**Kick-off: six-rotor drone with a direction-finding sensor box**

We build survey equipment to order, and fire brigades are asking for a drone that takes bearings on radio transmitters from the air. Each order is for one craft with its own radio set-up. Plan for 10 a year.

**What it carries**
- A sensor payload of 1.6 kg, including its enclosure.
- The radio receiver is already chosen. Its board is 118 × 108 mm and has five coaxial inputs: four for an array of flat antennas, each on a 96 mm square base, and one for a separate single antenna.
- A satellite navigation antenna, also 96 mm square. All five flat antennas need an open view of the sky.

**Flight**
- 24 minutes of hover with the payload.
- 44.4 V nominal supply, to suit the chargers the brigades own.
- Total thrust of at least twice the take-off weight, for gusts near buildings.
- No more than 1.85 m across the turning rotors, because crews start from a 2 m square mat.

**Handling**
- Take-off mass no more than 13 kg, so that one person can lift it.
- Stowed, it must go into a vehicle locker 1,350 × 450 × 470 mm.
- One person makes it ready and changes its batteries in the field without tools.
- The rotors must not swing loose or strike each other in transport.

**Environment**
- Outdoor use, including a light shower on the way home.
- Touchdown at 1 m/s on hard ground without permanent damage.

Crews will damage arms and rotors first. A motor or its electronics must be replaceable without opening the centre of the craft.

Materials, processes and suppliers are open.

## Design

**1. What the brief asks of the structure**

I budget 10 kg at take-off. Hover then needs 98 N, or 16.3 N a rotor. I size each rotor for 45 N, 270 N in all.

For landing I assume 20 mm of give in foam and frame. The skids give only 21 − 15 = 6 mm before the leg feet strike the ground, and the other 14 mm aren't shown. A 1 m/s touchdown peaks at v²/s = 50 m/s², or 60 m/s² with gravity. At 12 kg, my estimate with aluminium tubes and plates, that is 360 N a leg.

**2. Rotor size lies between the mat and the battery**

- The propellers are 533 mm (21 inch), with motors 565 mm from the centre. Neighbouring discs clear each other by 32 mm, and the span is 1,130 + 533 = 1,663 mm.
- With the same gap, 610 mm propellers span 2 × 642 + 610 = 1,894 mm, over the 1,850 mm limit.
- I estimate 1,150 W in hover. With 457 mm propellers that becomes about 1,150 × 533/457 = 1,340 W, which costs 3.6 of the 25.4 minutes worked out below.

Two 6-cell, 18 Ah packs in series give 44.4 V and 799 Wh. With them the craft comes to 12 kg, and hover takes 1,150 × 1.2^1.5 = 1,512 W. With a fifth kept in reserve they last 0.8 × 799/1,512 h = 25.4 minutes.

Their semi-solid cells hold 235 Wh/kg and can give 180 A. Ordinary lithium polymer packs hold 184 Wh/kg: 12 Ah ones would save 0.5 kg, but last only about 22.5 minutes even if run flat. Enough of them to reach the 13 kg limit, 4.4 kg with 809 Wh, would last 0.8 × 809/1,705 h = 22.8 minutes. 

**3. The drive**

Ideal power at 45 N is 408 W. With 70% rotor efficiency that is 583 W, or 1.09 N m at 5,100 rpm. The bought outrunner gives 1.25 N m peak and 0.7 continuous; hover at 12 kg takes about 0.48. At 130 rpm/V, 5,100 rpm uses 39.2 V and leaves 5.2 V for losses, so full thrust fades as the packs empty.

**4. Four arms fold and two do not**

Unfolded, the craft is 1,056 mm wide over the motor pods, against a 450 mm locker.

- *Folding down* loses: the motors sit 453 mm from their hinges, but the arms are only 295 mm above the floor.
- *Detachable arms* lose: each needs a field connector for power and signal.
- *Folding sideways* works. Four arms swing 60 degrees until they lie beside the two over the legs, and the craft stays on its skids.

The two rigid arms end in solid blocks that also hold the legs. Each block runs between the hub plates as a web, so landing load enters the hub over 100 mm of length.

**5. The hinge carries thrust on two short pins**

Each socket turns on two upright stainless pins in a milled fork. Thrust gives 45 N × 453 mm = 20.4 N m. The contacts are 29.9 mm apart, so each pin takes 680 N. Bending where the press fit begins, 3.7 mm from the load, is 680 × 3.7/20.8 = 121 MPa.

The 0.04 mm running clearance lets the motor move about 0.6 mm up or down. The socket's heel meets the fork at both ends of the swing, and a hand-pulled 5 mm plunger locks it there. Rotor torque of 1.25 N m at 24 mm puts 52 N on the plunger. Leads cross the hinge axis between the pins, so folding only bends them.

**6. Aluminium tubes and plates, at a price in mass**

The tubes are 28 × 1 mm 6061-T6. At the socket's mouth, 45 N × 399 mm over 553 mm³ gives 32 MPa. Carbon tubes of the same size would save about 0.23 kg. I keep aluminium so that tubes, plates and milled pieces share one alloy and one anodising batch at ten craft a year. This is the first choice to revisit if the craft is heavy.

The leg plates are 8 mm phenolic laminate, because the control receiver's aerials are stuck to the rear ones and must be clear of metal.

**7. Blades that fold and stay put**

Folded motors lie 112 mm apart, so rigid 533 mm propellers could only lie parallel, and would make the craft 1,663 mm long for a 1,350 mm locker. Each bought blade pivots on a 5 mm shoulder screw held in both hub and cap plate. A 20 g blade with its centre of mass near 105 mm pulls 0.02 × 0.105 × 534² = 600 N. A wave washer holds the blade where it is set. For transport a foam clip hooks onto each arm and holds both blades.

**8. The box on top, the batteries below**

Under the hub, the plates and battery would hide the sky. On top, the lid is at 399 mm and the blades turn near 355 mm. Two columns of antennas, one of them three deep, set the lid's size: 254 × 326 mm. The box stands on four rubber mounts and clears the rotor discs by about 115 mm. A 50 mm fan behind copper mesh cools it.

The telemetry antenna is a 50 mm stub on the side of the box, and ends about 78 mm short of the nearest rotor disc. A quarter-wave whip would be 173 mm long, enough to cross the 115 mm gap, and a bent one would meet the blades.

The single antenna stands on the near leg, away from the box. The packs, each 70 × 190 × 63 mm, lie on a tray 70 mm below the hub. The tray is 3 mm thick: at touchdown, with the assumed 20 mm of give, I estimate 90 to 115 MPa in it, where a 2 mm tray would see 200 to 260 against a yield of 240.

**9. Power and signals**

Six motors at 18 A and the payload draw 109 A at most. The anti-spark plug is rated 110 A and the fused power module 150 A. The distribution board feeds six 25 A fused sockets. Each pod holds its own speed controller, which plugs onto three motor pins and is cooled through a pad into the motor mount. Hub and pods are open to the weather, so both kinds of board are varnished once their leads are soldered on, with the plug contacts masked.

**10. Making ten a year**

Nothing justifies a mould.

- Laser-cut: hub plates, tray, propeller caps, lid, mesh; the box body is also bent.
- Milled: forks, sockets, leg blocks, motor mounts, propeller hubs. Holes are grouped by side to limit set-ups.
- Turned or sawn: spacers, pins, collars, tubes.
- Printed in PA12: pod covers, antenna bases, radomes. The radomes must pass radio waves.
- Routed: leg plates.
- Bought: motors, blades, packs, radios, plungers, fasteners.

**11. Assembly and service**

1. Bond the tubes into sockets and leg blocks.
2. Slide on the motor mounts, set each upright with its key screw, clamp it at 0.6 N m and check that the 2.5 mm slit is still open.
3. Fit motors, controllers with their leads, and covers, then the forks and their pins.
4. Screw spacers and all six arms to the lower plate; add boards and the other leads.
5. Close the hub with the top plate, which covers the heads of the upper hinge pins.
6. Add tray, legs and skids, then box, lid and antennas.
7. Strap in the packs, test without propellers, then fit propellers and clips.

A controller comes out after four cover screws and four of its own, once its supply and signal leads are unsoldered in the pod. The new one is varnished like the first, after its leads are soldered on. The motor's contact pins are glued into the mount, so motor and mount are changed together. The distribution board is the slow job: lid, box and top plate must come off first. A damaged arm is slow too, as some or all of its upper hub screws lie under the box.

**12. Check against the brief**

| Target | Verdict |
|---|---|
| Payload 1.6 kg | Budgeted; to be weighed |
| Hover 24 min | Not shown yet: 0.8 × 799/1,512 h = 25.4 min at 12 kg, with a fifth kept in reserve, is only 6% over on an estimated power, and 13 kg would give 22.5 min. To be flown with the sensor box on; above 1,598 W, mass must come off, starting with the tubes |
| 44.4 V | Met: 2 × 22.2 V in series |
| Thrust twice the weight | 270/118 = 2.3 at 12 kg, and 270/128 = 2.1 at the 13 kg limit; to be tested on the bench, also with the packs down to a fifth |
| Rotor span 1.85 m | Met: 1,663 mm |
| Mass 13 kg | Estimated at 12 kg; to be weighed |
| Locker | Met: 1,200 × 386 × 417 mm in 1,350 × 450 × 470 mm; the telemetry stub ends 126 + 50 = 176 mm from the middle, inside the 193 mm of the skids |
| No tools in the field | Met: plungers, clips, straps and plug work by hand |
| Rotors held in transport | Clips hold all twelve blades; to be tested on the road |
| Open sky for five antennas | Met: all on the lid, above the blades |
| Light shower | To be tested; the box has open vents, which need a hood if water gets in |
| Touchdown 1 m/s | Open: I estimate 90 to 115 MPa in the tray against a yield of 240, but with the skids' 6 mm of give alone it would be 265 to 339. The frame's give must be worked out, and the skids set higher in thicker foam if it falls short; then to be drop-tested |
| Pod service with hub closed | Met, but it takes a soldering iron and varnish, and a motor is changed with its mount |

The radio range of the telemetry stub has to be tested.

design.py (build123d, millimetres) builds the pieces and their assembly, and ends with product, the parts list, where each made piece names the folder of its shop programs. Its other words: bodies: what moves as one, the first standing still; joins: how the copies of a body hold; joints: a tree, each at 0 in the pose drawn; after: joints that move first; holds_by: the pair that keeps a setting, or hand, or load; loose: taken away before the rest moves; stops: copies that meet at the end of a range; cables: drawn only; order: each copy with the way it comes from, and how far; show: about six seconds of the product at work; beside: lies by the product; yearly: how many are made in a year; spec: the ratings, loads, sizes and flows of such a product; drives: what moves each axis; tools: tool points with their payload; balances: it walks, flies, swims or balances; tolerances: datums, sizes and fits that matter, by piece. Part 1 of 3:

FILE: design.py
"""Six-rotor drone with folding propellers and an antenna-array sensor box, in its transport state."""

import functools
import math

from build123d import *


# Layout: x along the skids, arm angles anticlockwise from +x. Heights on an arm count from its tube's axis.
MOTOR_R, ARM_Z = 565, 295
ARM_ANGLES = (30, 90, 150, 210, 270, 330)
FOLDING, FIXED = (0, 2, 3, 5), (1, 4)  # the two arms over the legs are rigid
HANDS = (1, -1, 1, -1, 1, -1)  # 1: anticlockwise from above
M3_CLEAR, M4_CLEAR, BOARD_HOLE_D = 3.4, 4.5, 3.2
TAP_DRILL = {3: 2.5, 4: 3.3, 5: 4.2}
TAP_DEPTH, TAP_RUNOUT = 7, 2.5
LEAD_IN, EDGE_BREAK = 0.5, 0.25

# Arm tubes
TUBE_D, TUBE_WALL, TUBE_SEAT = 28, 1, 28.2
TUBE_START, SIDE_TUBE_START, TUBE_END = 123, 144, 529
KEY_HOLE_D = 3.1  # a dowel below the root and a screw above the end set each motor upright

# Arm hinge: the arm swings sideways on upright pins until it lies beside a rigid arm; x counts from the pins
ROOT_R, FOLD = 112, 60
FOLD_WAYS = (1, -1, 1, -1)  # 1: anticlockwise from above; the fork points halfway between spread and folded
HEEL, HEEL_R = 8, 12  # from the pins to the stop faces; the round between these
SOCKET_L, SOCKET_W, SOCKET_BLOCK_L, SOCKET_D, SOCKET_TOP, SOCKET_BOTTOM = 54, 34, 28, 33, 17, -25
KNUCKLE_L, KNUCKLE_TOP, KNUCKLE_PLAY = 9, 11, 0.1
HINGE_CABLE_D, HINGE_CABLE_Z, CABLE_SLOT_L, CABLE_SLOT_H = 14, -4, 7, 16  # the leads cross the pins' axis, so folding only bends them
DOWEL_X, DOWEL_D, DOWEL_L, DOWEL_SUNK = 17, 3, 12, 0.2
LATCH_R, LATCH_PIN_D, LATCH_HOLE_D, LATCH_DEPTH, LATCH_STROKE, LATCH_THREAD = 24, 5, 5.1, 4, 5, 8
FORK_W, FORK_WEB, FORK_FOOT_L, FORK_TOE_W = 36, 8, 31, 14
WEB_SCREW, CHEEK_SCREW, FOOT_SCREW = (-12, 13), (-3, 13), (7, 5)
PIVOT_D, PIN_PRESS_D, PIN_RUN_D, PIN_PRESS_L, PIN_L = 6, 6.03, 5.96, 5.5, 12
PIN_HEAD_D, PIN_HEAD_T, PIN_SEAT_D, PIN_SEAT_DEPTH = 8, 1, 8.5, 1.1  # the hub plates cover the heads

# Hub; its hexagon lies under the box
PLATE_T, HUB_TOP, HUB_BOTTOM, HUB_CORNER_R, HUB_ROUND = 2, 18, -32, 129, 10
SPACER_D, SPACER_R = 6, 104
WINDOW_TOP, WINDOW_BOTTOM, WINDOW_MIDDLE_D = (74, 44), (68, 30), 68  # radius of the pattern, diameter
STANDOFF_HOLE, STANDOFF_L, CLINCH_HOLE = 4.2, 8, 4.2

# Leg block, legs and skids
BLOCK_START, BLOCK_END, BLOCK_W, BLOCK_SCREW_R, BLOCK_SCREW_Y = 100, 200, 36, (106, 184), 14  # the block reaches in between the hub plates, as the web that carries the landing load
BLOCK_WINDOW_D, BLOCK_WINDOW_R = 32, 124  # lightens the block and leaves a finger room beside the battery plug
BLOCK_CABLE_D, GUARD_D, GUARD_BORE, GUARD_L, GUARD_HOLE_D = 22, 6, 4.3, 35, 6.1  # a nylon sleeve keeps the leads off the upper leg bolt
LEG_T, LEG_W, LEG_FOOT_R = 8, 24, 15
SKID_Y, SKID_Z, SKID_D, SKID_WALL, SKID_L, SKID_SEAT = 282, 21, 16, 1.5, 376, 16.2
LEG_TOP, LEG_KNEE = (182, ARM_Z), (246, 150)
LEG_CROWN_Z, LEG_BOLT_Z, RUNG_Z, RUNG_D = 302, 276, (220, 132, 46), 6
FOAM_D, FOAM_BORE, FOAM_L, CAP_D, CAP_L, CAP_DEPTH = 2 * SKID_Z, 15, 140, 34, 26, 21
COLLAR_D, COLLAR_L = 24, 35.8

# Motor mount and pod cover; x counts from the motor's axis
POD_D, POD_TOP, POD_ROOM_D, POD_CEILING, POD_BOTTOM = 70, 10, 62, 6.5, -15
SEAT_D, SEAT_Z, RECESS_D, DECK_Z = 55, 17, 42, 14
LUG_R, LUG_D, LUG_SEAT_Z, LUG_SEAT_D = 35.5, 9, 6, 6
SLEEVE_D, SLEEVE_END, NECK_END, RIB_W, KEY_X = 33, -85, -38, 10, -48
KEEL_W, KEEL_Z, EAR_Z, EAR_L, CLAMP_X, CLAMP_Z = 12, -17, -25.5, 8, (-75, -53), -22
SLIT_W, SLIT_SAW_D, SLIT_SAW_AT = 2.5, 50, (-54, -35)  # the slit stays open with the clamp screws tightened to 0.6 N m
POD_CABLE_D, POD_CABLE_Z = 14, -2
COVER_D, COVER_WALL, COVER_BOSS_D, COVER_BOSS_H, COVER_PILOT_D, COVER_PLAY = 69, 1.8, 7, 9, 2.3, 0.3
ESC_D, ESC_SCREW_R, BOARD_T = 59, 24.2, 1.6
ESC_BOSS_D, ESC_BOSS_H, PAD_D, PAD_T = 5.5, 0.4, 61, 0.5  # the board seats on four bosses, which leave the pad 20% squeezed
ESC_SUPPLY, ESC_SIGNAL, ESC_WIRE_D = (-16.5, 4), (-11, 0), 1.9
PHASE_R, PHASE_ANGLES, PHASE_HOLE_D = 17.5, (0, 90, -90), 3.5
CONTACT_D, CONTACT_TOP, CONTACT_TIP, CONTACT_HOLE_D = 2, 18, 0.5, 2.8  # the board plugs onto three 2 mm motor pins

# Bought outrunner motor: base with four M3 on a 32 mm circle and a 24 mm pilot, bell with four M3 on a 20 mm circle and a 10 mm spigot
BELL_D, BELL_TOP, BELL_RIM_Z, BELL_UNDER, BELL_SPIGOT_D, BELL_NOSE_D, BELL_NOSE_Z = 57, 48, 44, 42, 54, 11, 41
BELL_VENTS, BELL_VENT, BELL_VENT_R, BELL_VENT_TOP = 12, 5, 15, 45.5  # radial ways under the closed top draw air through the winding
RING_BOTTOM, MAGNET_BORE, MAGNETS = 25, 50.6, 28
STATOR_D, STATOR_BORE, STATOR_Z, STATOR_H, STATOR_SLOTS, COIL_RISE = 50, 21, 26, 13, 24, 2.3
FLANGE_TOP, PILOT_D, PILOT_Z, STEP_D, CARRIER_TOP, DECK_HOLE_D = 22.5, 24, 16, 24, 40.8, 14
MOTOR_SCREW_R = 16
SHAFT_D, SHAFT_HEAD_D, SHAFT_TOP, SHAFT_END, SHAFT_CLIP_D, SHAFT_CLIP_Z = 8, 9.96, 64, 14, 11, 15.8

# Propeller: two bought carbon blades, 21 x 8.7 inch, with a 5 mm eye
PROP_D, BLADE_PIN_R, PROP_SCREW_R, PROP_BORE = 533, 24.5, 10, 10
TOP_RPM = 5100  # at 44.4 V, for 45 N of thrust
HUB_BAR_T, HUB_END_R, HUB_MID_R, HUB_BLOCK_W, CAP_T = 7, 7.5, 14, 23, 2
ROOT_T, ROOT_L, WASHER_T, BLADE_PIN_D, BLADE_HOLE_D = 3.8, 12, 1, 5, 5.1
PIVOT_THREAD_L, PIVOT_SEAT, PIVOT_SHOULDER_D = 5, 1.5, 4.98  # the shoulder bears in reamed holes of both hub and cap
WAVE_D, WAVE_T, WAVE_FITTED = 10, 0.5, 0.7  # a wave washer presses each root between its nylon washers, so the blade stays where it is set
BLADE_GAP = ROOT_T + 2 * WASHER_T + WAVE_FITTED
PIVOT_SHOULDER_L = PIVOT_SEAT + BLADE_GAP + CAP_T
BLADE_Z = BELL_TOP + HUB_BAR_T + WASHER_T + ROOT_T / 2
BLADE_L, BLADE_EDGE = PROP_D / 2 - BLADE_PIN_R, 0.5
BLADE_ROWS = [  # from the pin: distance, chord, leading edge ahead of the pin, pitch angle, thickness, edge thickness, camber, rise of the tip
    (ROOT_L, 2 * HUB_END_R, HUB_END_R, 0, ROOT_T, ROOT_T, 0, 0), (22, 23, 10, 7, ROOT_T, 2.4, 0.2, 0), (33, 38, 13, 15, ROOT_T, 1.2, 0.7, 0), (45, 49, 15, 19, 3.6, BLADE_EDGE, 1.1, 0),
    (62, 46, 15, 18.5, 3.3, BLADE_EDGE, 1.2, 0), (90, 37, 13.5, 16, 2.8, BLADE_EDGE, 1.1, 0), (125, 27, 11, 13, 2.2, BLADE_EDGE, 0.8, 0), (155, 21, 9.5, 11, 1.8, BLADE_EDGE, 0.5, 0),
    (200, 18, 8, 9, 1.3, BLADE_EDGE, 0.3, 2.5), (BLADE_L, 15, 7, 7.5, 0.9, BLADE_EDGE, 0.1, 7)]
BLADE_SWELL = ((0, 0), (0.12, 0.68), (0.33, 1), (0.66, 0.68), (1, 0))  # share of the chord, share of thickness and camber
BLADE_TOE, BAR_TURN = 6.3, 22  # folded, the blades close in by the one angle until they lie over each other, and the hub stands back by the other
BLADE_SWING = {1: 235, -1: 194}  # either way, a blade ends on the hub

# Blade clip: a foam hook that goes onto the tube from the side and tapers to the window for the blades
CLIP_R, CLIP_T, CLIP_TOP, CLIP_TOP_W, CLIP_CORNER, CLIP_FOOT_R = 409, 20, 70, 38, 4, 26
CLIP_GRIP_D, CLIP_THROAT, CLIP_MOUTH, CLIP_MOUTH_DIP, CLIP_LIP_R = 26, 20, 28, 12, 2
CLIP_WINDOW, CLIP_BRIDGE = (32, 15), 5  # the window is 0.75 of the foam's thickness high, to be cut cleanly
CLIP_TRAVEL = 170  # along the tube, off the blade tips

# Battery tray
TRAY_W, TRAY_L, TRAY_T, TRAY_CORNER, POST_L, TRAY_PAD_T, TRAY_RIM = 220, 270, 3, 16, 70, 1.5, 8
TRAY_Z = ARM_Z + HUB_BOTTOM - PLATE_T - POST_L
PACK, PACK_X = (70, 190, 63), 36
STRAP_W, STRAP_T, STRAP_TAIL = 30, 1.5, 32
STRAP_SLOT = (3, 32)  # for a third strap, across both packs
MONITOR, MONITOR_AT = (32, 24, 20), (86, -109)

# Avionics
PDB_D, PDB_POST_R, PDB_POST_ANGLES = 112, 48, (60, 180, 300)
PDB_POWER_R, PDB_SIGNAL_R, PDB_WIRE_D = 47, 34, 4.8
PDB_PLUS, PDB_MINUS, PDB_PAYLOAD, PDB_PWM, PDB_5V = (-15, -18), (-1, -23), (47, 0), (-24, 41), (-18, 31)
MODULE, MODULE_R, MODULE_ANGLE, MODULE_SCREW_X = (40, 18, 38), 78, 250, (-12, 4)
INLET, PLUG, PLUG_PITCH, MAIN_LEAD_D = (10, 13, 30), (22, 16, 35), 16, 7  # QS8
AERIAL, AERIAL_Z = (10, 60, 0.6), 89
CONTROLLER, CONTROLLER_FOAM_T, CONTROLLER_PORTS = (54, 39, 16), 3, (-18, -6, 6, 18)
UNIT_R = 80

# Sensor box; heights count from its underside
BOX_W, BOX_L, BOX_H, BOX_T, BOX_BEND_R, BOX_FLANGE, BOX_RELIEF, BOX_SEAM, LID_T = 252, 324, 67.5, 1, 1, 14, 4, 0.5, 1.5
SEAL_W, SEAL_T, SEAL_GAP = 5, 2, 1.4  # foam between the lid and each end wall, 30% squeezed
END_WALL_H = BOX_H - SEAL_GAP
MOUNT_PITCH, MOUNT_D, MOUNT_H = 150, 15, 15
BOX_Z = ARM_Z + HUB_TOP + PLATE_T + MOUNT_H
LID_Z = BOX_Z + BOX_H + LID_T
ANTENNA_X, ANTENNA_Y, ANTENNA_W, ANTENNA_PITCH, BASE_H, BASE_WALL, COAX_HOLE_D = 77, 103, 96, 84, 9, 2.5, 12
ROUND_ANTENNAS = [(x, y) for x in (-ANTENNA_X, ANTENNA_X) for y in (-ANTENNA_Y, ANTENNA_Y)]
SQUARE_ANTENNA = (-ANTENNA_X, 0)
RADOME_D, RADOME_H, RADOME_WALL, FEED_BOSS_D, FEED_BOSS_H = 72, 1.5, 1, 6, 1
PATCH_D, PATCH_FEED = 62, 14
FLANGE_X, LID_SCREW_Y, RECEIVER_X = ANTENNA_X + ANTENNA_PITCH / 2, 30, 47
FAN_AT, FAN_W, FAN_T, FAN_PITCH, FAN_HOLE_D = (83, 35), 50, 10, 40, 38
MESH_T, MESH_HOLE_D, MESH_PITCH = 0.5, 2.6, 3.6
TYPE_PLATE, TYPE_PLATE_AT = (82, 43, 0.6), (-9, 37)
VENT, VENTS, VENT_PITCH, VENT_X = (4, 36), 7, 9, -70
SMA_D, SMA_PITCH, SMA_HOLE_D = 6.35, 0.706, 6.5  # SMA, 1/4-36 UNS
GNSS_JACK, FEED_JACK, PROBE_JACK = (-60, 29), (-134, 60), (-68, -140)
GROMMET_AT, GROMMET_HOLE_D = (WINDOW_TOP[0], 0), 16
SDR_AT, SDR_PITCH = (0, 92), (110, 100)
COMPUTER_AT, COMPUTER_PITCH = (-8, -112), (94, 66)
SUPPLY_AT, SUPPLY_PITCH = (5, -38), (54, 40)

# Probe antenna on the near leg
PROBE_PLATE_W, PROBE_PLATE_T, PROBE_AT, PROBE_SCREW_Z = 88, 1.2, (-218, 119), 152
PROBE_D, PROBE_BORE, PROBE_TUBE_L, PROBE_PLUG_D, PROBE_PLUG_L = 15, 12, 96, 11.8, 8
PROBE_FOOT_L, PROBE_TIP_L, PROBE_END_D, RADIATOR_D, RADIATOR_L = 6, 10, 13, 2, 85
SPARE_AT, SPARE_ANGLE, SPARE_D, SPARE_L, SPARE_PLUG_L = (-240, 316), 50, 20, 320, 44

MIN, MID, MAX = Align.MIN, Align.CENTER, Align.MAX
ON, UNDER = (MID, MID, MIN), (MID, MID, MAX)
FLIP, TO_X, TO_MINUS_X, TO_Y, TO_MINUS_Y = Rot(180, 0, 0), Rot(0, 90, 0), Rot(0, -90, 0), Rot(-90, 0, 0), Rot(90, 0, 0)


def polar(radius, angle):
    return radius * math.cos(math.radians(angle)), radius * math.sin(math.radians(angle))


def diagonal(radius):
    return [polar(radius, angle) for angle in (45, 135, 225, 315)]


def corners(width, length, centre=(0, 0)):
    return [(centre[0] + i * width / 2, centre[1] + j * length / 2) for i in (-1, 1) for j in (-1, 1)]


def on_arm(i, x, y):
    """A place given along and across arm i, in the hub's plan."""
    c, s = polar(1, ARM_ANGLES[i])
    return x * c - y * s, x * s + y * c


def on_fork(k, x, y):
    """A place given along and across the fork of the k-th folding arm, in the hub's plan."""
    c, s = polar(1, FOLD_WAYS[k] * FOLD / 2)
    return on_arm(FOLDING[k], ROOT_R + x * c - y * s, x * s + y * c)


def both_sides(*places):
    return [(x, side * y) for x, y in places for side in (1, -1)]


def leg_y(z):
    """The leg's centre line, an arc from the arm through the knee to the skid."""
    arc = Edge.make_three_point_arc(LEG_TOP, LEG_KNEE, (SKID_Y, SKID_Z))
    return round(arc.arc_center.X + math.sqrt(arc.radius**2 - (z - arc.arc_center.Y) ** 2), 1)


FORK_TOP_SCREWS, FORK_FOOT_SCREWS = both_sides(WEB_SCREW, CHEEK_SCREW), both_sides(WEB_SCREW, FOOT_SCREW)
FORK_TOP_HOLES, FORK_FOOT_HOLES = ([on_fork(k, *p) for k in range(len(FOLDING)) for p in screws] for screws in (FORK_TOP_SCREWS, FORK_FOOT_SCREWS))
LATCH_HOLES = both_sides(polar(LATCH_R, FOLD / 2))  # spread and folded
BLOCK_SCREWS = [(r, side * BLOCK_SCREW_Y) for r in BLOCK_SCREW_R for side in (1, -1)]
BLOCK_HOLES = [on_arm(i, *p) for i in FIXED for p in BLOCK_SCREWS]
SPACER_HOLES = [polar(SPACER_R, angle - 30) for angle in ARM_ANGLES]
POST_HOLES = [on_fork(k, FOOT_SCREW[0], -way * FOOT_SCREW[1]) for k, way in enumerate(FOLD_WAYS)]  # a tray post takes the place of each outer foot screw
TOP_SCREWS = FORK_TOP_HOLES + BLOCK_HOLES + SPACER_HOLES
LOWER_SCREWS = [p for p in FORK_FOOT_HOLES if p not in POST_HOLES] + BLOCK_HOLES + SPACER_HOLES
MODULE_HOLES = [polar(MODULE_R + x, MODULE_ANGLE) for x in MODULE_SCREW_X]
PACK_SIDE = PACK_X + PACK[0] / 2
PDB_HOLES = [polar(PDB_POST_R, angle) for angle in PDB_POST_ANGLES]
LEG_BOLTS = [LEG_TOP, (leg_y(LEG_BOLT_Z), LEG_BOLT_Z)]
RUNGS = [(leg_y(z), z) for z in RUNG_Z]
PROBE_SCREW = (leg_y(PROBE_SCREW_Z), PROBE_SCREW_Z)
ANTENNA_HOLES = [p for centre in (*ROUND_ANTENNAS, SQUARE_ANTENNA) for p in corners(ANTENNA_PITCH, ANTENNA_PITCH, centre)]
LID_SCREWS = [(x, side * LID_SCREW_Y) for x in (FLANGE_X, RECEIVER_X) for side in (1, -1)]
FLANGE_NUTS = [p for p in ANTENNA_HOLES + LID_SCREWS if abs(p[0]) == FLANGE_X]
LID_NUTS = [p for p in ANTENNA_HOLES if p not in FLANGE_NUTS]
UNIT_POSTS = corners(*SDR_PITCH, SDR_AT) + corners(*COMPUTER_PITCH, COMPUTER_AT) + corners(*SUPPLY_PITCH, SUPPLY_AT)


def drill(d, depth):
    """A hole from each current place, down its z axis."""
    Cylinder(d / 2, depth, align=UNDER, mode=Mode.SUBTRACT)


def tap(d, depth=TAP_DEPTH):
    drill(d, depth)
    drill(TAP_DRILL[d], depth + TAP_RUNOUT)


def lead_in(d, size=LEAD_IN):
    Cone(d / 2, d / 2 + size, size, align=UNDER, mode=Mode.SUBTRACT)


def holes(places, d):
    with Locations(*places):
        Circle(d / 2, mode=Mode.SUBTRACT)


def turned(*outline):
    """Revolves (diameter, z) corners about z."""
    with BuildSketch(Plane.XZ, mode=Mode.PRIVATE) as section:
        Polygon(*[(d / 2, z) for d, z in outline], align=None)
    revolve(section.sketch, Axis.Z)


def tube(d, bore, length):
    with BuildPart() as part:
        with BuildSketch():
            Circle(d / 2)
            Circle(bore / 2, mode=Mode.SUBTRACT)
        extrude(amount=length)
    return part.part


def inside_corners(sketch, test):
    return [v for v in sketch.vertices() if test(v)]


# ---------------------------------------------------------------- arms


def arm_tube(start):
    with BuildPart() as part:
        with BuildSketch(Plane.YZ):
            Circle(TUBE_D / 2)
            Circle(TUBE_D / 2 - TUBE_WALL, mode=Mode.SUBTRACT)
        extrude(amount=TUBE_END - start)
        with Locations((MOTOR_R + KEY_X - start, 0, TUBE_D / 2)):
            drill(KEY_HOLE_D, TUBE_D / 2)
    return part.part


def make_arm_tube():
    with BuildPart() as part:
        add(arm_tube(TUBE_START))
        with Locations((ROOT_R + DOWEL_X - TUBE_START, 0, 0)):
            drill(KEY_HOLE_D, TUBE_D)
    return part.part


def make_side_tube():
    with BuildPart() as part:
        add(arm_tube(SIDE_TUBE_START))
        with Locations(Pos(LEG_TOP[0] - SIDE_TUBE_START, TUBE_D, 0) * TO_Y):
            drill(GUARD_HOLE_D, 2 * TUBE_D)
    return part.part


def heel_plan(length, width):
    """A bar along x that begins with a rounded vee: its two flats are the stops of the fold."""
    apex = -HEEL / math.cos(math.radians(FOLD / 2))
    shoulder = apex + width / 2 * math.tan(math.radians(FOLD / 2))
    with BuildSketch(mode=Mode.PRIVATE) as plan:
        Polygon((apex, 0), (shoulder, -width / 2), (length, -width / 2), (length, width / 2), (shoulder, width / 2), align=None)
        fillet(plan.vertices().sort_by(Axis.X)[0], HEEL_R)
    return plan.sketch


def make_arm_socket():
    with BuildPart() as part:
        extrude(Pos(0, 0, SOCKET_BOTTOM) * heel_plan(SOCKET_BLOCK_L, SOCKET_W), amount=SOCKET_TOP - SOCKET_BOTTOM, dir=(0, 0, 1))
        with BuildSketch(Plane.YZ.offset(SOCKET_BLOCK_L)):
            Circle(SOCKET_D / 2)
        extrude(amount=SOCKET_L - SOCKET_BLOCK_L)
        with Locations((KNUCKLE_L, 0, KNUCKLE_TOP)):
            Box(SOCKET_L, SOCKET_W, SOCKET_TOP, align=(MAX, MID, MIN), mode=Mode.SUBTRACT)
        with Locations((CABLE_SLOT_L, 0, HINGE_CABLE_Z)):
            Box(SOCKET_L, SOCKET_W, CABLE_SLOT_H, align=(MAX, MID, MID), mode=Mode.SUBTRACT)
        with Locations(Pos(SOCKET_L, 0, 0) * TO_X):
            drill(TUBE_SEAT, SOCKET_L - (TUBE_START - ROOT_R))
            lead_in(TUBE_SEAT)
        with Locations(Pos(SOCKET_L, 0, HINGE_CABLE_Z) * TO_X):
            drill(HINGE_CABLE_D, SOCKET_L)
        with Locations((0, 0, KNUCKLE_TOP)):
            lead_in(PIVOT_D, 0.3)
        for places, d, depth in (([(0, 0)], PIVOT_D, KNUCKLE_TOP - SOCKET_BOTTOM), (LATCH_HOLES, LATCH_HOLE_D, LATCH_DEPTH), ([(DOWEL_X, 0)], DOWEL_D, -SOCKET_BOTTOM)):
            with Locations(*[Pos(x, y, SOCKET_BOTTOM) * FLIP for x, y in places]):
                drill(d, depth)
                lead_in(d, 0.3)
    return part.part


def fork_plan():
    """The fork from below: its foot reaches out under the socket and carries the index plunger."""
    back = -HEEL - FORK_WEB
    with BuildSketch(mode=Mode.PRIVATE) as plan:
        Polygon((back, -FORK_W / 2), (0, -FORK_W / 2), (FORK_FOOT_L, -FORK_TOE_W / 2), (FORK_FOOT_L, FORK_TOE_W / 2), (0, FORK_W / 2), (back, FORK_W / 2), align=None)
        fillet(plan.vertices().group_by(Axis.X)[-1], 5)
    return plan.sketch


def cheek_plan():
    return Rot(0, 0, 180) * heel_plan(HEEL + FORK_WEB, FORK_W)


def make_root_fork():
    with BuildPart() as part:
        extrude(Pos(0, 0, HUB_BOTTOM) * fork_plan(), amount=-HUB_BOTTOM, dir=(0, 0, 1))
        extrude(cheek_plan(), amount=HUB_TOP, dir=(0, 0, 1))
        with Locations((-HEEL, 0, SOCKET_BOTTOM - KNUCKLE_PLAY)):
            Box(HEEL + FORK_FOOT_L, FORK_W, KNUCKLE_TOP - SOCKET_BOTTOM + 2 * KNUCKLE_PLAY, align=(MIN, MID, MIN), mode=Mode.SUBTRACT)
        with Locations(Pos(-HEEL, 0, HINGE_CABLE_Z) * TO_X):
            drill(HINGE_CABLE_D, FORK_WEB)
            lead_in(HINGE_CABLE_D)
        for end, screws in ((Pos(0, 0, HUB_TOP), FORK_TOP_SCREWS), (Pos(0, 0, HUB_BOTTOM) * FLIP, FORK_FOOT_SCREWS)):
            with Locations(end):
                drill(PIVOT_D, PIN_L)
                drill(PIN_SEAT_D, PIN_SEAT_DEPTH)
                with Locations((0, 0, -PIN_SEAT_DEPTH)):
                    lead_in(PIVOT_D, 0.3)
                with Locations(*screws):
                    tap(3)
        with Locations((LATCH_R, 0, SOCKET_BOTTOM)):
            drill(LATCH_THREAD, SOCKET_BOTTOM - HUB_BOTTOM)
    return part.part


def make_hinge_pin():
    """Pressed into a cheek of the fork; the socket turns on its end."""
    with BuildPart() as part:
        turned((0, -PIN_L), (PIN_RUN_D - 2 * LEAD_IN, -PIN_L), (PIN_RUN_D, LEAD_IN - PIN_L), (PIN_RUN_D, -PIN_PRESS_L), (PIN_PRESS_D, LEAD_IN - PIN_PRESS_L), (PIN_PRESS_D, 0),
               (PIN_HEAD_D, 0), (PIN_HEAD_D, PIN_HEAD_T), (0, PIN_HEAD_T))
    return part.part


def make_leg_block():
    with BuildPart() as part:
        with Locations((0, 0, HUB_BOTTOM)):
            Box(BLOCK_END - BLOCK_START, BLOCK_W, HUB_TOP - HUB_BOTTOM, align=(MIN, MID, MIN))
        with Locations(Pos(BLOCK_END - BLOCK_START, 0, 0) * TO_X):
            drill(TUBE_SEAT, BLOCK_END - SIDE_TUBE_START)
            drill(BLOCK_CABLE_D, BLOCK_END - BLOCK_START)
            lead_in(TUBE_SEAT)
        for (r, z), d in zip(LEG_BOLTS, (GUARD_HOLE_D, M4_CLEAR)):
            with Locations(Pos(r - BLOCK_START, BLOCK_W / 2, z - ARM_Z) * TO_Y):
                drill(d, BLOCK_W)
        with Locations(Pos(BLOCK_WINDOW_R - BLOCK_START, BLOCK_W / 2, (HUB_TOP + HUB_BOTTOM) / 2) * TO_Y):
            drill(BLOCK_WINDOW_D, BLOCK_W)
        with Locations(*[Pos(r - BLOCK_START, y, z) * turn for r, y in BLOCK_SCREWS for z, turn in ((HUB_TOP, Rot()), (HUB_BOTTOM, FLIP))]):
            tap(3)
    return part.part


def pod_plan(d, lugs, blend):
    """A disc with the neck and sleeve, seen from above."""
    with BuildSketch(mode=Mode.PRIVATE) as plan:
        Circle(d / 2)
        Rectangle(-SLEEVE_END, SLEEVE_D, align=(MAX, MID))
        if lugs:
            with Locations(*diagonal(LUG_R)):
                Circle(LUG_D / 2)
        fillet(inside_corners(plan, lambda v: abs(math.hypot(v.X, v.Y) - d / 2) < 0.01 and v.X < d / 2 - 1), blend)
    return plan.sketch


def sleeve_section(bottom):
    """The clamp sleeve from its end: round, with a flat rib above and a keel for the screws below."""
    lean = math.degrees(math.atan2(SEAT_Z, RIB_W / 2) - math.acos(SLEEVE_D / 2 / math.hypot(SEAT_Z, RIB_W / 2)))
    y, z = polar(SLEEVE_D / 2, lean)
    with BuildSketch(mode=Mode.PRIVATE) as section:
        Circle(SLEEVE_D / 2)
        Polygon((y, z), (RIB_W / 2, SEAT_Z), (-RIB_W / 2, SEAT_Z), (-y, z), align=None)
        Rectangle(KEEL_W, -bottom, align=(MID, MAX))
        fillet(inside_corners(section, lambda v: bottom < v.Y < -1), 6.2)
    return section.sketch


def make_motor_mount():
    with BuildPart() as part:
        extrude(pod_plan(POD_D, True, 2.2), amount=POD_TOP)
        extrude(Pos(0, 0, POD_TOP) * pod_plan(SEAT_D, False, 5.5), amount=SEAT_Z - POD_TOP)
        with Locations((SLEEVE_END, 0, 0)):
            Box(NECK_END - SLEEVE_END, 2 * SLEEVE_D, 4 * SEAT_Z, align=(MIN, MID, MID), mode=Mode.SUBTRACT)
        with Locations((NECK_END, 0, KEEL_Z)):
            Box(-NECK_END - SLEEVE_D / 2, SLEEVE_D, -KEEL_Z, align=(MIN, MID, MIN))
        extrude(Plane.YZ.offset(SLEEVE_END) * sleeve_section(EAR_Z), amount=NECK_END - SLEEVE_END, dir=(1, 0, 0))
        with BuildSketch(Plane.XY.offset(KEEL_Z)):
            Rectangle(-SLEEVE_END, SLEEVE_D, align=(MAX, MID))
            with Locations(*[(x, 0) for x in CLAMP_X]):
                Rectangle(EAR_L, SLEEVE_D, mode=Mode.SUBTRACT)
        extrude(amount=EAR_Z - KEEL_Z, mode=Mode.SUBTRACT)
        with Locations(Pos(0, 0, EAR_Z) * FLIP):
            drill(POD_ROOM_D, POD_CEILING - EAR_Z)
            drill(RECESS_D, DECK_Z - EAR_Z)
        with Locations((0, 0, SEAT_Z)):
            drill(PILOT_D, SEAT_Z - PILOT_Z + 0.1)
            drill(DECK_HOLE_D, SEAT_Z - DECK_Z)
            with Locations(*diagonal(MOTOR_SCREW_R)):
                drill(M3_CLEAR, SEAT_Z - DECK_Z)
            with Locations(*[polar(PHASE_R, angle) for angle in PHASE_ANGLES]):
                drill(PHASE_HOLE_D, SEAT_Z - DECK_Z)
        with Locations(*[Pos(x, y, POD_CEILING - ESC_BOSS_H) * FLIP for x, y in diagonal(ESC_SCREW_R)]):
            Cylinder(ESC_BOSS_D / 2, ESC_BOSS_H, align=UNDER)
            drill(3, SEAT_Z)
        with Locations((KEY_X, 0, SEAT_Z)):
            drill(3, SEAT_Z)
        with Locations(*[(x, y, POD_TOP) for x, y in diagonal(LUG_R)]):
            drill(M3_CLEAR, POD_TOP)
            drill(LUG_SEAT_D, POD_TOP - LUG_SEAT_Z)
        with Locations(Pos(SLEEVE_END, 0, 0) * TO_MINUS_X):
            drill(TUBE_SEAT, TUBE_END - MOTOR_R - SLEEVE_END)
            lead_in(TUBE_SEAT)
        with Locations(Pos(SLEEVE_END, 0, POD_CABLE_Z) * TO_MINUS_X):
            drill(POD_CABLE_D, -SLEEVE_END - RECESS_D / 2 - 4)
        with BuildSketch(Plane.XZ):
            with Locations((SLEEVE_END, SLIT_SAW_AT[1])):
                SlotCenterToCenter(2 * (SLIT_SAW_AT[0] - SLEEVE_END), SLIT_SAW_D)
        extrude(amount=SLIT_W / 2, both=True, mode=Mode.SUBTRACT)
        with Locations(*[Pos(x, KEEL_W / 2, CLAMP_Z) * TO_Y for x in CLAMP_X]):
            drill(3, KEEL_W)
            drill(M3_CLEAR, KEEL_W / 2)
    return part.part


def make_pod_cover():
    with BuildPart() as part:
        Cylinder(COVER_D / 2, -POD_BOTTOM, align=UNDER)
        fillet(part.edges().sort_by(Axis.Z)[0], 4)
        offset(amount=-COVER_WALL, openings=part.faces().sort_by(Axis.Z)[-1])
        with Locations(*diagonal(LUG_R)):
            Cylinder(COVER_BOSS_D / 2, COVER_BOSS_H, align=UNDER)
            drill(COVER_PILOT_D, COVER_BOSS_H - 1)
        with BuildSketch():
            Rectangle(COVER_D, SLEEVE_D + 2 * COVER_PLAY, align=(MAX, MID))
            Circle(POD_ROOM_D / 2 - COVER_PLAY, mode=Mode.SUBTRACT)
        extrude(amount=POD_BOTTOM, mode=Mode.SUBTRACT)
        with Locations((0, 0, POD_BOTTOM / 2)):
            drill(3, -POD_BOTTOM)  # drain
    return part.part


def make_speed_controller():
    with BuildPart() as part:
        with BuildSketch():
            Circle(ESC_D / 2)
            holes(diagonal(ESC_SCREW_R), BOARD_HOLE_D)
            holes(both_sides(ESC_SUPPLY), ESC_WIRE_D)
            holes([polar(PHASE_R, angle) for angle in PHASE_ANGLES], CONTACT_HOLE_D)
        extrude(amount=BOARD_T)
    return part.part


def make_thermal_pad():
    with BuildPart() as part:
        with BuildSketch():
            Circle(PAD_D / 2)
            Circle(RECESS_D / 2, mode=Mode.SUBTRACT)
            with PolarLocations(ESC_SCREW_R, 4, 45):
                SlotCenterPoint((-ESC_BOSS_D / 2, 0), (0, 0), ESC_BOSS_D + 0.5, mode=Mode.SUBTRACT)
        extrude(amount=PAD_T)
    return part.part


# ---------------------------------------------------------------- motor, bought as one unit


def make_stator_carrier():
    """The motor's base; the two ball bearings in its neck are drawn as one with it"""
    pilot, bore = PILOT_D - 0.04, SHAFT_D + 0.1
    with BuildPart() as part:
        turned((bore, PILOT_Z), (pilot - 0.6, PILOT_Z), (pilot, PILOT_Z + 0.3), (pilot, SEAT_Z), (SEAT_D, SEAT_Z), (SEAT_D, FLANGE_TOP - 0.5), (SEAT_D - 1, FLANGE_TOP),
               (STEP_D, FLANGE_TOP), (STEP_D, STATOR_Z), (STATOR_BORE, STATOR_Z), (STATOR_BORE, CARRIER_TOP), (bore, CARRIER_TOP))
        with Locations((0, 0, FLANGE_TOP)):
            with Locations(*diagonal(MOTOR_SCREW_R)):
                drill(3, FLANGE_TOP - SEAT_Z)
            with Locations(*[polar(PHASE_R, angle) for angle in PHASE_ANGLES]):
                drill(PHASE_HOLE_D, FLANGE_TOP - SEAT_Z)
    return part.part


def make_motor_bell():
    with BuildPart() as part:
        turned((SHAFT_D, BELL_NOSE_Z), (BELL_NOSE_D, BELL_NOSE_Z), (BELL_NOSE_D, BELL_UNDER), (BELL_SPIGOT_D, BELL_UNDER), (BELL_SPIGOT_D, BELL_RIM_Z),
               (BELL_D, BELL_RIM_Z), (BELL_D, BELL_TOP - 1), (BELL_D - 2, BELL_TOP), (SHAFT_D, BELL_TOP))
        with Locations(*[(x, y, BELL_TOP) for x, y in diagonal(PROP_SCREW_R)]):
            drill(3, BELL_TOP - BELL_UNDER)
        with BuildSketch(Plane.XY.offset(BELL_UNDER)):
            with PolarLocations(BELL_VENT_R, BELL_VENTS):
                Rectangle(BELL_D / 2, BELL_VENT, align=(MIN, MID))
        extrude(amount=BELL_VENT_TOP - BELL_UNDER, mode=Mode.SUBTRACT)
    return part.part


def make_motor_shaft():
    """Its head centres the propeller; the retaining ring under the bearings is drawn as one with it"""
    with BuildPart() as part:
        turned((0, SHAFT_END), (SHAFT_D, SHAFT_END), (SHAFT_D, SHAFT_CLIP_Z - 1), (SHAFT_CLIP_D, SHAFT_CLIP_Z - 1), (SHAFT_CLIP_D, SHAFT_CLIP_Z), (SHAFT_D, SHAFT_CLIP_Z), (SHAFT_D, BELL_TOP),
               (SHAFT_HEAD_D, BELL_TOP), (SHAFT_HEAD_D, SHAFT_TOP - 1), (SHAFT_HEAD_D - 2, SHAFT_TOP), (0, SHAFT_TOP))
    return part.part


def make_stator():
    """The wound stator: a yoke, teeth with shoes, and a coil on each tooth."""
    with BuildPart() as part:
        with BuildSketch():
            Circle(STATOR_D / 2)
            Circle(STATOR_BORE / 2, mode=Mode.SUBTRACT)
            with PolarLocations(STATOR_D / 2, STATOR_SLOTS, 180 / STATOR_SLOTS):
                Rectangle(3, 1.5, mode=Mode.SUBTRACT)
        extrude(amount=STATOR_H)
        with BuildSketch(Plane.XY.offset(-COIL_RISE)):
            with PolarLocations(19, STATOR_SLOTS):
                Rectangle(8, 3.6)
        extrude(amount=STATOR_H + 2 * COIL_RISE)
    return part.part


def make_magnet_ring():
    """The rotor ring: a steel tube with its magnets."""
    with BuildPart() as part:
        with BuildSketch():
            Circle(BELL_D / 2)
            Circle(BELL_SPIGOT_D / 2, mode=Mode.SUBTRACT)
        extrude(amount=BELL_RIM_Z - RING_BOTTOM)
        with BuildSketch(Plane.XY.offset(STATOR_Z - RING_BOTTOM)):
            with PolarLocations(MAGNET_BORE / 2, MAGNETS):
                Rectangle(2, 4.6, align=(MIN, MID))
        extrude(amount=STATOR_H)
    return part.part


# ---------------------------------------------------------------- propeller


def prop_bar():
    lean = math.degrees(math.asin((HUB_MID_R - HUB_END_R) / BLADE_PIN_R))
    (x0, y0), (x1, y1) = polar(HUB_MID_R, lean), polar(HUB_END_R, lean)
    y1 += BLADE_PIN_R
    with BuildSketch(mode=Mode.PRIVATE) as bar:
        with BuildLine():
            for s in (1, -1):
                ThreePointArc((s * x0, -s * y0), (s * HUB_MID_R, 0), (s * x0, s * y0))
                Line((s * x0, s * y0), (s * x1, s * y1))
                ThreePointArc((s * x1, s * y1), (0, s * (BLADE_PIN_R + HUB_END_R)), (-s * x1, s * y1))
                Line((-s * x1, s * y1), (-s * x0, s * y0))
        make_face()
    return bar.sketch


def prop_block():
    with BuildSketch(mode=Mode.PRIVATE) as block:
        Circle(HUB_MID_R - 0.5)
        Rectangle(2 * HUB_MID_R, HUB_BLOCK_W, mode=Mode.INTERSECT)
    return block.sketch


def make_propeller_hub():
    with BuildPart() as part:
        extrude(prop_bar(), amount=HUB_BAR_T, dir=(0, 0, 1))
        extrude(prop_block(), amount=HUB_BAR_T + BLADE_GAP, dir=(0, 0, 1))
        with Locations((0, 0, HUB_BAR_T + BLADE_GAP)):
            drill(PROP_BORE, HUB_BAR_T + BLADE_GAP)
            with Locations(*diagonal(PROP_SCREW_R)):
                drill(M3_CLEAR, HUB_BAR_T + BLADE_GAP)
        with Locations((0, BLADE_PIN_R, HUB_BAR_T), (0, -BLADE_PIN_R, HUB_BAR_T)):
            drill(4, HUB_BAR_T)
            drill(BLADE_PIN_D, PIVOT_SEAT)
    return part.part


def make_propeller_cap():
    with BuildPart() as part:
        with BuildSketch():
            add(prop_bar())
            holes([(0, 0)], PROP_BORE + 0.4)
            holes(diagonal(PROP_SCREW_R), M3_CLEAR)
            holes([(0, BLADE_PIN_R), (0, -BLADE_PIN_R)], BLADE_PIN_D)
        extrude(amount=CAP_T)
    return part.part


def blade_stations(count=28):
    """Rows at even steps, on curves through BLADE_ROWS that never overshoot them."""
    rows, out = BLADE_ROWS, []
    rates = [[(v - u) / (b[0] - a[0]) for u, v in zip(a, b)] for a, b in zip(rows, rows[1:])]
    slopes = [rates[0], *([2 * p * q / (p + q) if p * q > 0 else 0 for p, q in zip(a, b)] for a, b in zip(rates, rates[1:])), rates[-1]]
    for i in range(count):
        s = ROOT_L + (BLADE_L - ROOT_L) * i / (count - 1)
        k = max(j for j in range(len(rows) - 1) if rows[j][0] <= s)
        h = rows[k + 1][0] - rows[k][0]
        t = (s - rows[k][0]) / h
        out.append([(1 + 2 * t) * (1 - t) ** 2 * a + t * (1 - t) ** 2 * h * p + t * t * (3 - 2 * t) * b + t * t * (t - 1) * h * q for a, b, p, q in zip(rows[k], rows[k + 1], slopes[k], slopes[k + 1])])
    return out


def chord_point(row, hand, share, lift=0.0):
    """A point of a blade section, at that share of the chord from the leading edge."""
    s, chord, lead, pitch = row[:4]
    y, z = polar(lead - share * chord, pitch)
    return Vector(s, hand * y, z + lift + row[7])


def blade_section(row, hand):
    """An aerofoil with an arched back, a slightly hollow face and blunt edges."""
    thick, edge, camber = row[4:7]
    back, face = ([chord_point(row, hand, u, camber * f + side * (edge / 2 + part * (thick - edge) * f)) for u, f in BLADE_SWELL] for side, part in ((1, 0.85), (-1, 0.15)))
    at = [u for u, _ in BLADE_SWELL]
    return Wire([Edge.make_spline(back, parameters=at), Edge.make_line(back[-1], face[-1]), Edge.make_spline(face, parameters=at), Edge.make_line(face[0], back[0])])


@functools.cache
def blade(hand):
    with BuildPart() as part:
        with BuildSketch():
            Circle(HUB_END_R)
            Rectangle(ROOT_L, 2 * HUB_END_R, align=(MIN, MID))
            Circle(BLADE_HOLE_D / 2, mode=Mode.SUBTRACT)
        extrude(amount=ROOT_T / 2, both=True)
        add(Solid.make_loft([blade_section(row, hand) for row in blade_stations()]))
    return part.part


def make_blade_ccw():
    return blade(1)


def make_blade_cw():
    return blade(-1)


def make_blade_clip():
    """Firm closed-cell EVA; it is taken off before flight."""
    corner = (CLIP_TOP_W / 2, CLIP_TOP)
    y, z = polar(CLIP_FOOT_R, math.degrees(math.atan2(corner[1], corner[0]) - math.acos(CLIP_FOOT_R / math.hypot(*corner))))
    throat, reach = math.sqrt(CLIP_GRIP_D**2 - CLIP_THROAT**2) / 2, CLIP_FOOT_R + 1
    with BuildPart() as part:
        with BuildSketch() as face:
            with BuildLine():
                Polyline((y, z), corner, (-corner[0], corner[1]), (-y, z))
                ThreePointArc((-y, z), (0, -CLIP_FOOT_R), (y, z))
            make_face()
            fillet(vertices().group_by(Axis.Y)[-1], CLIP_CORNER)
            Circle(CLIP_GRIP_D / 2, mode=Mode.SUBTRACT)
            Polygon((-throat, CLIP_THROAT / 2), (-reach, CLIP_MOUTH / 2), (-reach, -CLIP_MOUTH / 2), (-throat, -CLIP_THROAT / 2), (0, 0), rotation=CLIP_MOUTH_DIP, align=None, mode=Mode.SUBTRACT)
            fillet(inside_corners(face, lambda v: v.X < -1 and v.Y < CLIP_MOUTH / 2), CLIP_LIP_R)
            with Locations((0, CLIP_TOP - CLIP_BRIDGE)):
                RectangleRounded(*CLIP_WINDOW, 2, align=(MID, MAX), mode=Mode.SUBTRACT)
        extrude(amount=CLIP_T)
    return part.part


# ---------------------------------------------------------------- hub


def hub_plan():
    """A hexagon with a tab for each leg block."""
    with BuildSketch(mode=Mode.PRIVATE) as plan:
        RegularPolygon(HUB_CORNER_R, 6, rotation=ARM_ANGLES[0])
        fillet(plan.vertices(), HUB_ROUND)
        with Locations(*[Rot(0, 0, ARM_ANGLES[i]) * Pos(BLOCK_END / 2, 0) for i in FIXED]):
            RectangleRounded(BLOCK_END, BLOCK_W, 2)
    return plan.sketch


def make_top_plate():
    with BuildPart() as part:
        with BuildSketch():
            add(hub_plan())
            holes(TOP_SCREWS, M3_CLEAR)
            holes([polar(WINDOW_TOP[0], angle - 30) for angle in ARM_ANGLES], WINDOW_TOP[1])
            holes(corners(MOUNT_PITCH, MOUNT_PITCH), M4_CLEAR)
        extrude(amount=PLATE_T)
    return part.part


def make_lower_plate():
    with BuildPart() as part:
        with BuildSketch():
            add(hub_plan())
            holes(LOWER_SCREWS + POST_HOLES + MODULE_HOLES, M3_CLEAR)
            holes([polar(WINDOW_BOTTOM[0], angle) for angle in ARM_ANGLES], WINDOW_BOTTOM[1])
            holes([(0, 0)], WINDOW_MIDDLE_D)
            holes(PDB_HOLES, STANDOFF_HOLE)
        extrude(amount=PLATE_T)
    return part.part


def spacer(d, length, depth):
    with BuildPart() as part:
        Cylinder(d / 2, length, align=ON)
        chamfer(part.edges().filter_by(GeomType.CIRCLE), 0.3)
        with Locations(Pos(0, 0, length), FLIP):
            tap(3, depth)
    return part.part


def make_hub_spacer():
    return spacer(SPACER_D, HUB_TOP - HUB_BOTTOM, TAP_DEPTH)


def make_distribution_board():
    with BuildPart() as part:
        with BuildSketch():
            Circle(PDB_D / 2)
            holes(PDB_HOLES, BOARD_HOLE_D)
            holes([PDB_PLUS, PDB_MINUS], PDB_WIRE_D)
        extrude(amount=BOARD_T)
    return part.part


def strap_slots():
    with BuildSketch(mode=Mode.PRIVATE) as slots:
        with GridLocations(2 * PACK_SIDE + STRAP_SLOT[0], 0, 2, 1):
            RectangleRounded(*STRAP_SLOT, 1)
    return slots.sketch


def make_battery_tray():
    with BuildPart() as part:
        with BuildSketch():
            RectangleRounded(TRAY_W, TRAY_L, TRAY_CORNER)
            holes(POST_HOLES, M3_CLEAR)
            add(strap_slots(), mode=Mode.SUBTRACT)
            with GridLocations(2 * PACK_X, 56, 2, 4):
                RectangleRounded(56, 44, 8, mode=Mode.SUBTRACT)
        extrude(amount=TRAY_T)
    return part.part


def make_tray_pad():
    with BuildPart() as part:
        with BuildSketch():
            RectangleRounded(TRAY_W - 2 * TRAY_RIM, TRAY_L - 2 * TRAY_RIM, TRAY_CORNER - TRAY_RIM)
            holes(POST_HOLES, 10)
            add(strap_slots(), mode=Mode.SUBTRACT)
        extrude(amount=TRAY_PAD_T)
    return part.part


def make_controller_foam():
    with BuildPart() as part:
        with BuildSketch():
            RectangleRounded(CONTROLLER[0] - 4, CONTROLLER[1] - 4, 3)
        extrude(amount=CONTROLLER_FOAM_T)
    return part.part


# ---------------------------------------------------------------- legs


def make_leg_plate():
    """Drawn in the flat: x is the distance from the hub's centre, y the height above the floor."""
    with BuildPart() as part:
        with BuildSketch() as side:
            SlotArc(Edge.make_three_point_arc((leg_y(LEG_CROWN_Z), LEG_CROWN_Z), LEG_KNEE, (SKID_Y, SKID_Z)), LEG_W)
            with Locations((SKID_Y, SKID_Z)):
                Circle(LEG_FOOT_R)
            fillet(inside_corners(side, lambda v: SKID_Z + 3 < v.Y < SKID_Z + LEG_FOOT_R), 10)
            holes([(SKID_Y, SKID_Z)], SKID_SEAT)
            holes(LEG_BOLTS, M4_CLEAR)
            holes([*RUNGS, PROBE_SCREW], M3_CLEAR)
        extrude(amount=LEG_T)
    return part.part


def make_leg_rung():
    return spacer(RUNG_D, BLOCK_W, TAP_DEPTH + 2)


def make_skid_tube():
    return tube(SKID_D, SKID_D - 2 * SKID_WALL, SKID_L)


def make_skid_collar():
    with BuildPart() as part:
        with BuildSketch():
            Circle(COLLAR_D / 2)
            Circle(SKID_SEAT / 2, mode=Mode.SUBTRACT)
        extrude(amount=COLLAR_L)
        chamfer(part.edges().filter_by(GeomType.CIRCLE), LEAD_IN)
        with Locations(Pos(COLLAR_D / 2, 0, COLLAR_L / 2) * TO_X):
            drill(4, COLLAR_D / 2)
    return part.part


def make_foam_sleeve():
    return tube(FOAM_D, FOAM_BORE, FOAM_L)


def make_probe_plate():
    with BuildPart() as part:
        with BuildSketch():
            RectangleRounded(PROBE_PLATE_W, PROBE_PLATE_W, 2)
            holes([(0, 0)], SMA_HOLE_D)
            holes([(y + PROBE_AT[0], z - PROBE_AT[1]) for y, z in (RUNGS[1], PROBE_SCREW)], M3_CLEAR)
        extrude(amount=PROBE_PLATE_T)
    return part.part


def make_probe_foot():
    top = PROBE_FOOT_L + PROBE_PLUG_L
    with BuildPart() as part:
        turned((SMA_D, 0), (PROBE_END_D, 0), (PROBE_END_D, PROBE_FOOT_L), (PROBE_PLUG_D, PROBE_FOOT_L), (PROBE_PLUG_D, top - LEAD_IN), (PROBE_PLUG_D - 2 * LEAD_IN, top), (SMA_D, top))
    return part.part


def make_probe_tube():
    return tube(PROBE_D, PROBE_BORE, PROBE_TUBE_L)


def make_probe_tip():
    with BuildPart() as part:
        turned((0, -PROBE_PLUG_L), (PROBE_PLUG_D - 2 * LEAD_IN, -PROBE_PLUG_L), (PROBE_PLUG_D, LEAD_IN - PROBE_PLUG_L), (PROBE_PLUG_D, 0), (PROBE_END_D, 0),
               (PROBE_END_D, PROBE_TIP_L - 1), (PROBE_END_D - 2, PROBE_TIP_L), (0, PROBE_TIP_L))
    return part.part


def make_radiator():
    with BuildPart() as part:
        Cylinder(RADIATOR_D / 2, RADIATOR_L, align=ON)
    return part.part


# ---------------------------------------------------------------- sensor box


def channel(width, height, flange):
    """The section of a sheet bent up at both sides, and inward again if it has flanges."""
    with BuildSketch(mode=Mode.PRIVATE) as section:
        for inset, mode in ((0, Mode.ADD), (BOX_T, Mode.SUBTRACT)):
            with Locations((0, inset)):
                RectangleRounded(width - 2 * inset, (height if flange else 2 * height) - 2 * inset, BOX_BEND_R + BOX_T - inset, align=(MID, MIN), mode=mode)
        with Locations((0, height - 2 * BOX_T if flange else height)):
            Rectangle(width - 2 * flange if flange else 2 * width, 2 * height, align=(MID, MIN), mode=Mode.SUBTRACT)
    return section.sketch

def make_box_body():
    with BuildPart() as part:
        extrude(Plane.XZ * channel(BOX_W, BOX_H, BOX_FLANGE), amount=BOX_L / 2 - BOX_RELIEF, both=True)
        extrude(Plane.YZ * channel(BOX_L, END_WALL_H, 0), amount=BOX_W / 2 - BOX_RELIEF, both=True)
        with Locations(*[(side * (BOX_W - BOX_T) / 2, 0, BOX_RELIEF) for side in (1, -1)]):
            Box(BOX_T, BOX_L, BOX_H - 2 * BOX_RELIEF, align=ON)
        with Locations(*[(0, side * (BOX_L - BOX_T) / 2, BOX_RELIEF) for side in (1, -1)]):
            Box(BOX_W - 2 * (BOX_T + BOX_SEAM), BOX_T, END_WALL_H - BOX_RELIEF, align=ON)
        for places, d in ((corners(MOUNT_PITCH, MOUNT_PITCH), M4_CLEAR), (UNIT_POSTS, STANDOFF_HOLE), ([GROMMET_AT], GROMMET_HOLE_D), ([PROBE_JACK], SMA_HOLE_D)):
            with Locations(*[(x, y, BOX_T) for x, y in places]):
                drill(d, BOX_T)
        with Locations(*[(x, y, BOX_H) for x, y in FLANGE_NUTS]):
            drill(CLINCH_HOLE, BOX_T)
        for places, d in (([FAN_AT], FAN_HOLE_D), (corners(FAN_PITCH, FAN_PITCH, FAN_AT), M3_CLEAR)):
            with Locations(*[Pos(x, -BOX_L / 2, z) * TO_MINUS_Y for x, z in places]):
                drill(d, BOX_T)
        with Locations(Pos(-BOX_W / 2, *GNSS_JACK) * TO_MINUS_X, Pos(BOX_W / 2, *FEED_JACK) * TO_X):
            drill(SMA_HOLE_D, BOX_T)
        with BuildSketch(Plane.XZ.offset(-BOX_L / 2)):
            with Locations((VENT_X, FAN_AT[1])), GridLocations(VENT_PITCH, 0, VENTS, 1):
                SlotOverall(VENT[1], VENT[0], rotation=90)
        extrude(amount=BOX_T, mode=Mode.SUBTRACT)
        ends = [edge for edge in part.edges() if abs(edge.center().Y) > BOX_L / 2 - BOX_RELIEF - EDGE_BREAK and edge.length > 1.5 * BOX_T]
        at_corners = [edge for edge in ends if abs(edge.center().X) > BOX_W / 2 - BOX_FLANGE]
        rims = [edge for edge in ends if edge not in at_corners and abs(edge.center().Y) > (BOX_L - BOX_T) / 2 and edge.center().Z > BOX_RELIEF and edge.length > VENT[1] / 2]
        chamfer(at_corners + rims, EDGE_BREAK)
    return part.part


def make_box_lid():
    with BuildPart() as part:
        with BuildSketch():
            RectangleRounded(BOX_W + 2, BOX_L + 2, 2)
            holes([p for p in ANTENNA_HOLES + LID_SCREWS if p not in LID_NUTS], M3_CLEAR)
            holes(LID_NUTS, CLINCH_HOLE)
            holes(ROUND_ANTENNAS, COAX_HOLE_D)
        extrude(amount=LID_T)
    return part.part


def make_lid_seal():
    with BuildPart() as part:
        Box(BOX_W, SEAL_W, SEAL_T, align=ON)
    return part.part


def make_antenna_base():
    with BuildPart() as part:
        with BuildSketch():
            RectangleRounded(ANTENNA_W, ANTENNA_W, 2)
            RectangleRounded(ANTENNA_W - 2 * BASE_WALL, ANTENNA_W - 2 * BASE_WALL, 1, mode=Mode.SUBTRACT)
            with Locations(*corners(ANTENNA_PITCH + 1, ANTENNA_PITCH + 1)):
                RectangleRounded(10, 10, 3)
            holes(corners(ANTENNA_PITCH, ANTENNA_PITCH), M3_CLEAR)
        extrude(amount=BASE_H)
        with Locations((-ANTENNA_W / 2, 0, 0)):
            Box(BASE_WALL, 7, 6.5, align=(MIN, MID, MIN), mode=Mode.SUBTRACT)  # cable way and drain
    return part.part


def make_patch_board():
    with BuildPart() as part:
        with BuildSketch():
            RectangleRounded(ANTENNA_W, ANTENNA_W, 2)
            holes(corners(ANTENNA_PITCH, ANTENNA_PITCH), BOARD_HOLE_D)
        extrude(amount=BOARD_T)
    return part.part


def make_radome():
    with BuildPart() as part:
        Cylinder(RADOME_D / 2, RADOME_H, align=ON)
        fillet(part.edges().sort_by(Axis.Z)[-1], 1)
        with Locations(FLIP):
            drill(RADOME_D - 8, RADOME_H - RADOME_WALL)
        with Locations((PATCH_FEED, 0, RADOME_H)):  # over the patch's feed
            Cone(FEED_BOSS_D / 2, FEED_BOSS_D / 2 - FEED_BOSS_H, FEED_BOSS_H, align=ON)
    return part.part


def make_fan_mesh():
    reach = int(FAN_HOLE_D / MESH_PITCH)
    grid = [(MESH_PITCH * (i + j % 2 / 2), MESH_PITCH * j * math.sqrt(3) / 2) for j in range(-reach, reach + 1) for i in range(-reach, reach + 1)]
    with BuildPart() as part:
        with BuildSketch():
            RectangleRounded(FAN_W, FAN_W, 3)
            holes(corners(FAN_PITCH, FAN_PITCH), M3_CLEAR)
            holes([p for p in grid if math.hypot(*p) < (FAN_HOLE_D - MESH_HOLE_D) / 2], MESH_HOLE_D)
        extrude(amount=MESH_T)
    return part.part


def make_type_plate():
    with BuildPart() as part:
        with BuildSketch():
            RectangleRounded(*TYPE_PLATE[:2], 1)
        extrude(amount=TYPE_PLATE[2])
    return part.part


# ---------------------------------------------------------------- bought parts


@functools.cache
def make_screw(kind, d, length):
    """ISO 4762 cap screws, ISO 7380 button heads and pan-head tapping screws."""
    head, high = {"cap": (1.5 * d + 1, d), "button": (1.9 * d, 0.55 * d), "tapping": (1.9 * d, 2.4)}[kind]
    crown = [(head, 0.9 * high), (0.9 * head, high)] if kind == "cap" else [(head, 0.15 * high), (0.9 * head, 0.4 * high), (0.45 * head, high)]
    point = 0.8 * d if kind == "tapping" else 0.12 * d
    with BuildPart() as part:
        turned((0, -length), (d - 2 * min(point, 0.4 * d), -length), (d, point - length), (d, 0), (head, 0), *crown, (0, high))
        with BuildSketch(Plane.XY.offset(high)):
            RegularPolygon(0.4 * d if kind == "cap" else 0.33 * d, 6, major_radius=False)
        extrude(amount=-0.55 * high, mode=Mode.SUBTRACT)
    return part.part


def make_shoulder_screw():
    tip = -PIVOT_SHOULDER_L - PIVOT_THREAD_L
    with BuildPart() as part:
        turned((0, tip), (4, tip), (4, -PIVOT_SHOULDER_L), (PIVOT_SHOULDER_D, -PIVOT_SHOULDER_L), (PIVOT_SHOULDER_D, 0), (9, 0), (9, 2.5), (8, 3), (0, 3))
        with BuildSketch(Plane.XY.offset(3)):
            RegularPolygon(1.5, 6, major_radius=False)
        extrude(amount=-2, mode=Mode.SUBTRACT)
    return part.part


def make_set_screw():
    with BuildPart() as part:
        turned((0, -4), (3.1, -4), (4, -3.5), (4, 0), (0, 0))
    return part.part


def make_nut(d, flats, high, collar=0):
    with BuildPart() as part:
        with BuildSketch():
            RegularPolygon(flats / 2, 6, major_radius=False)
        extrude(amount=high)
        if collar:
            Cylinder(0.46 * flats, high + collar, align=ON)
        with Locations(FLIP):
            drill(d, high + collar)
    return part.part


def make_clinch_nut():
    with BuildPart() as part:
        turned((3, -0.9), (CLINCH_HOLE, -0.9), (CLINCH_HOLE, 0), (6.3, 0), (6.3, 1.5), (3, 1.5))
    return part.part


def make_dowel():
    with BuildPart() as part:
        Cylinder(DOWEL_D / 2, DOWEL_L, align=ON)
        chamfer(part.edges().filter_by(GeomType.CIRCLE), 0.3)
    return part.part


def make_motor_pin():
    barrel = PHASE_HOLE_D - 1.05
    with BuildPart() as part:
        turned((0, CONTACT_TIP), (CONTACT_D / 2, CONTACT_TIP), (CONTACT_D, CONTACT_TIP + 1), (CONTACT_D, DECK_Z), (barrel, DECK_Z), (barrel, CONTACT_TOP), (0, CONTACT_TOP))
    return part.part


def make_motor_socket():
    sleeve = CONTACT_HOLE_D - 0.05
    with BuildPart() as part:
        turned((CONTACT_D - 0.03, -4.5), (sleeve, -4.5), (sleeve, 0), (3.8, 0), (3.8, 0.6), (3.2, 0.6), (CONTACT_D - 0.03, 0))
    return part.part


def make_tray_post():
    with BuildPart() as part:
        with BuildSketch():
            RegularPolygon(2.75, 6, major_radius=False)
        extrude(amount=POST_L)
        Cylinder(1.5, POST_L + 8, align=ON)
        with Locations(FLIP):
            drill(3, 9)
    return part.part
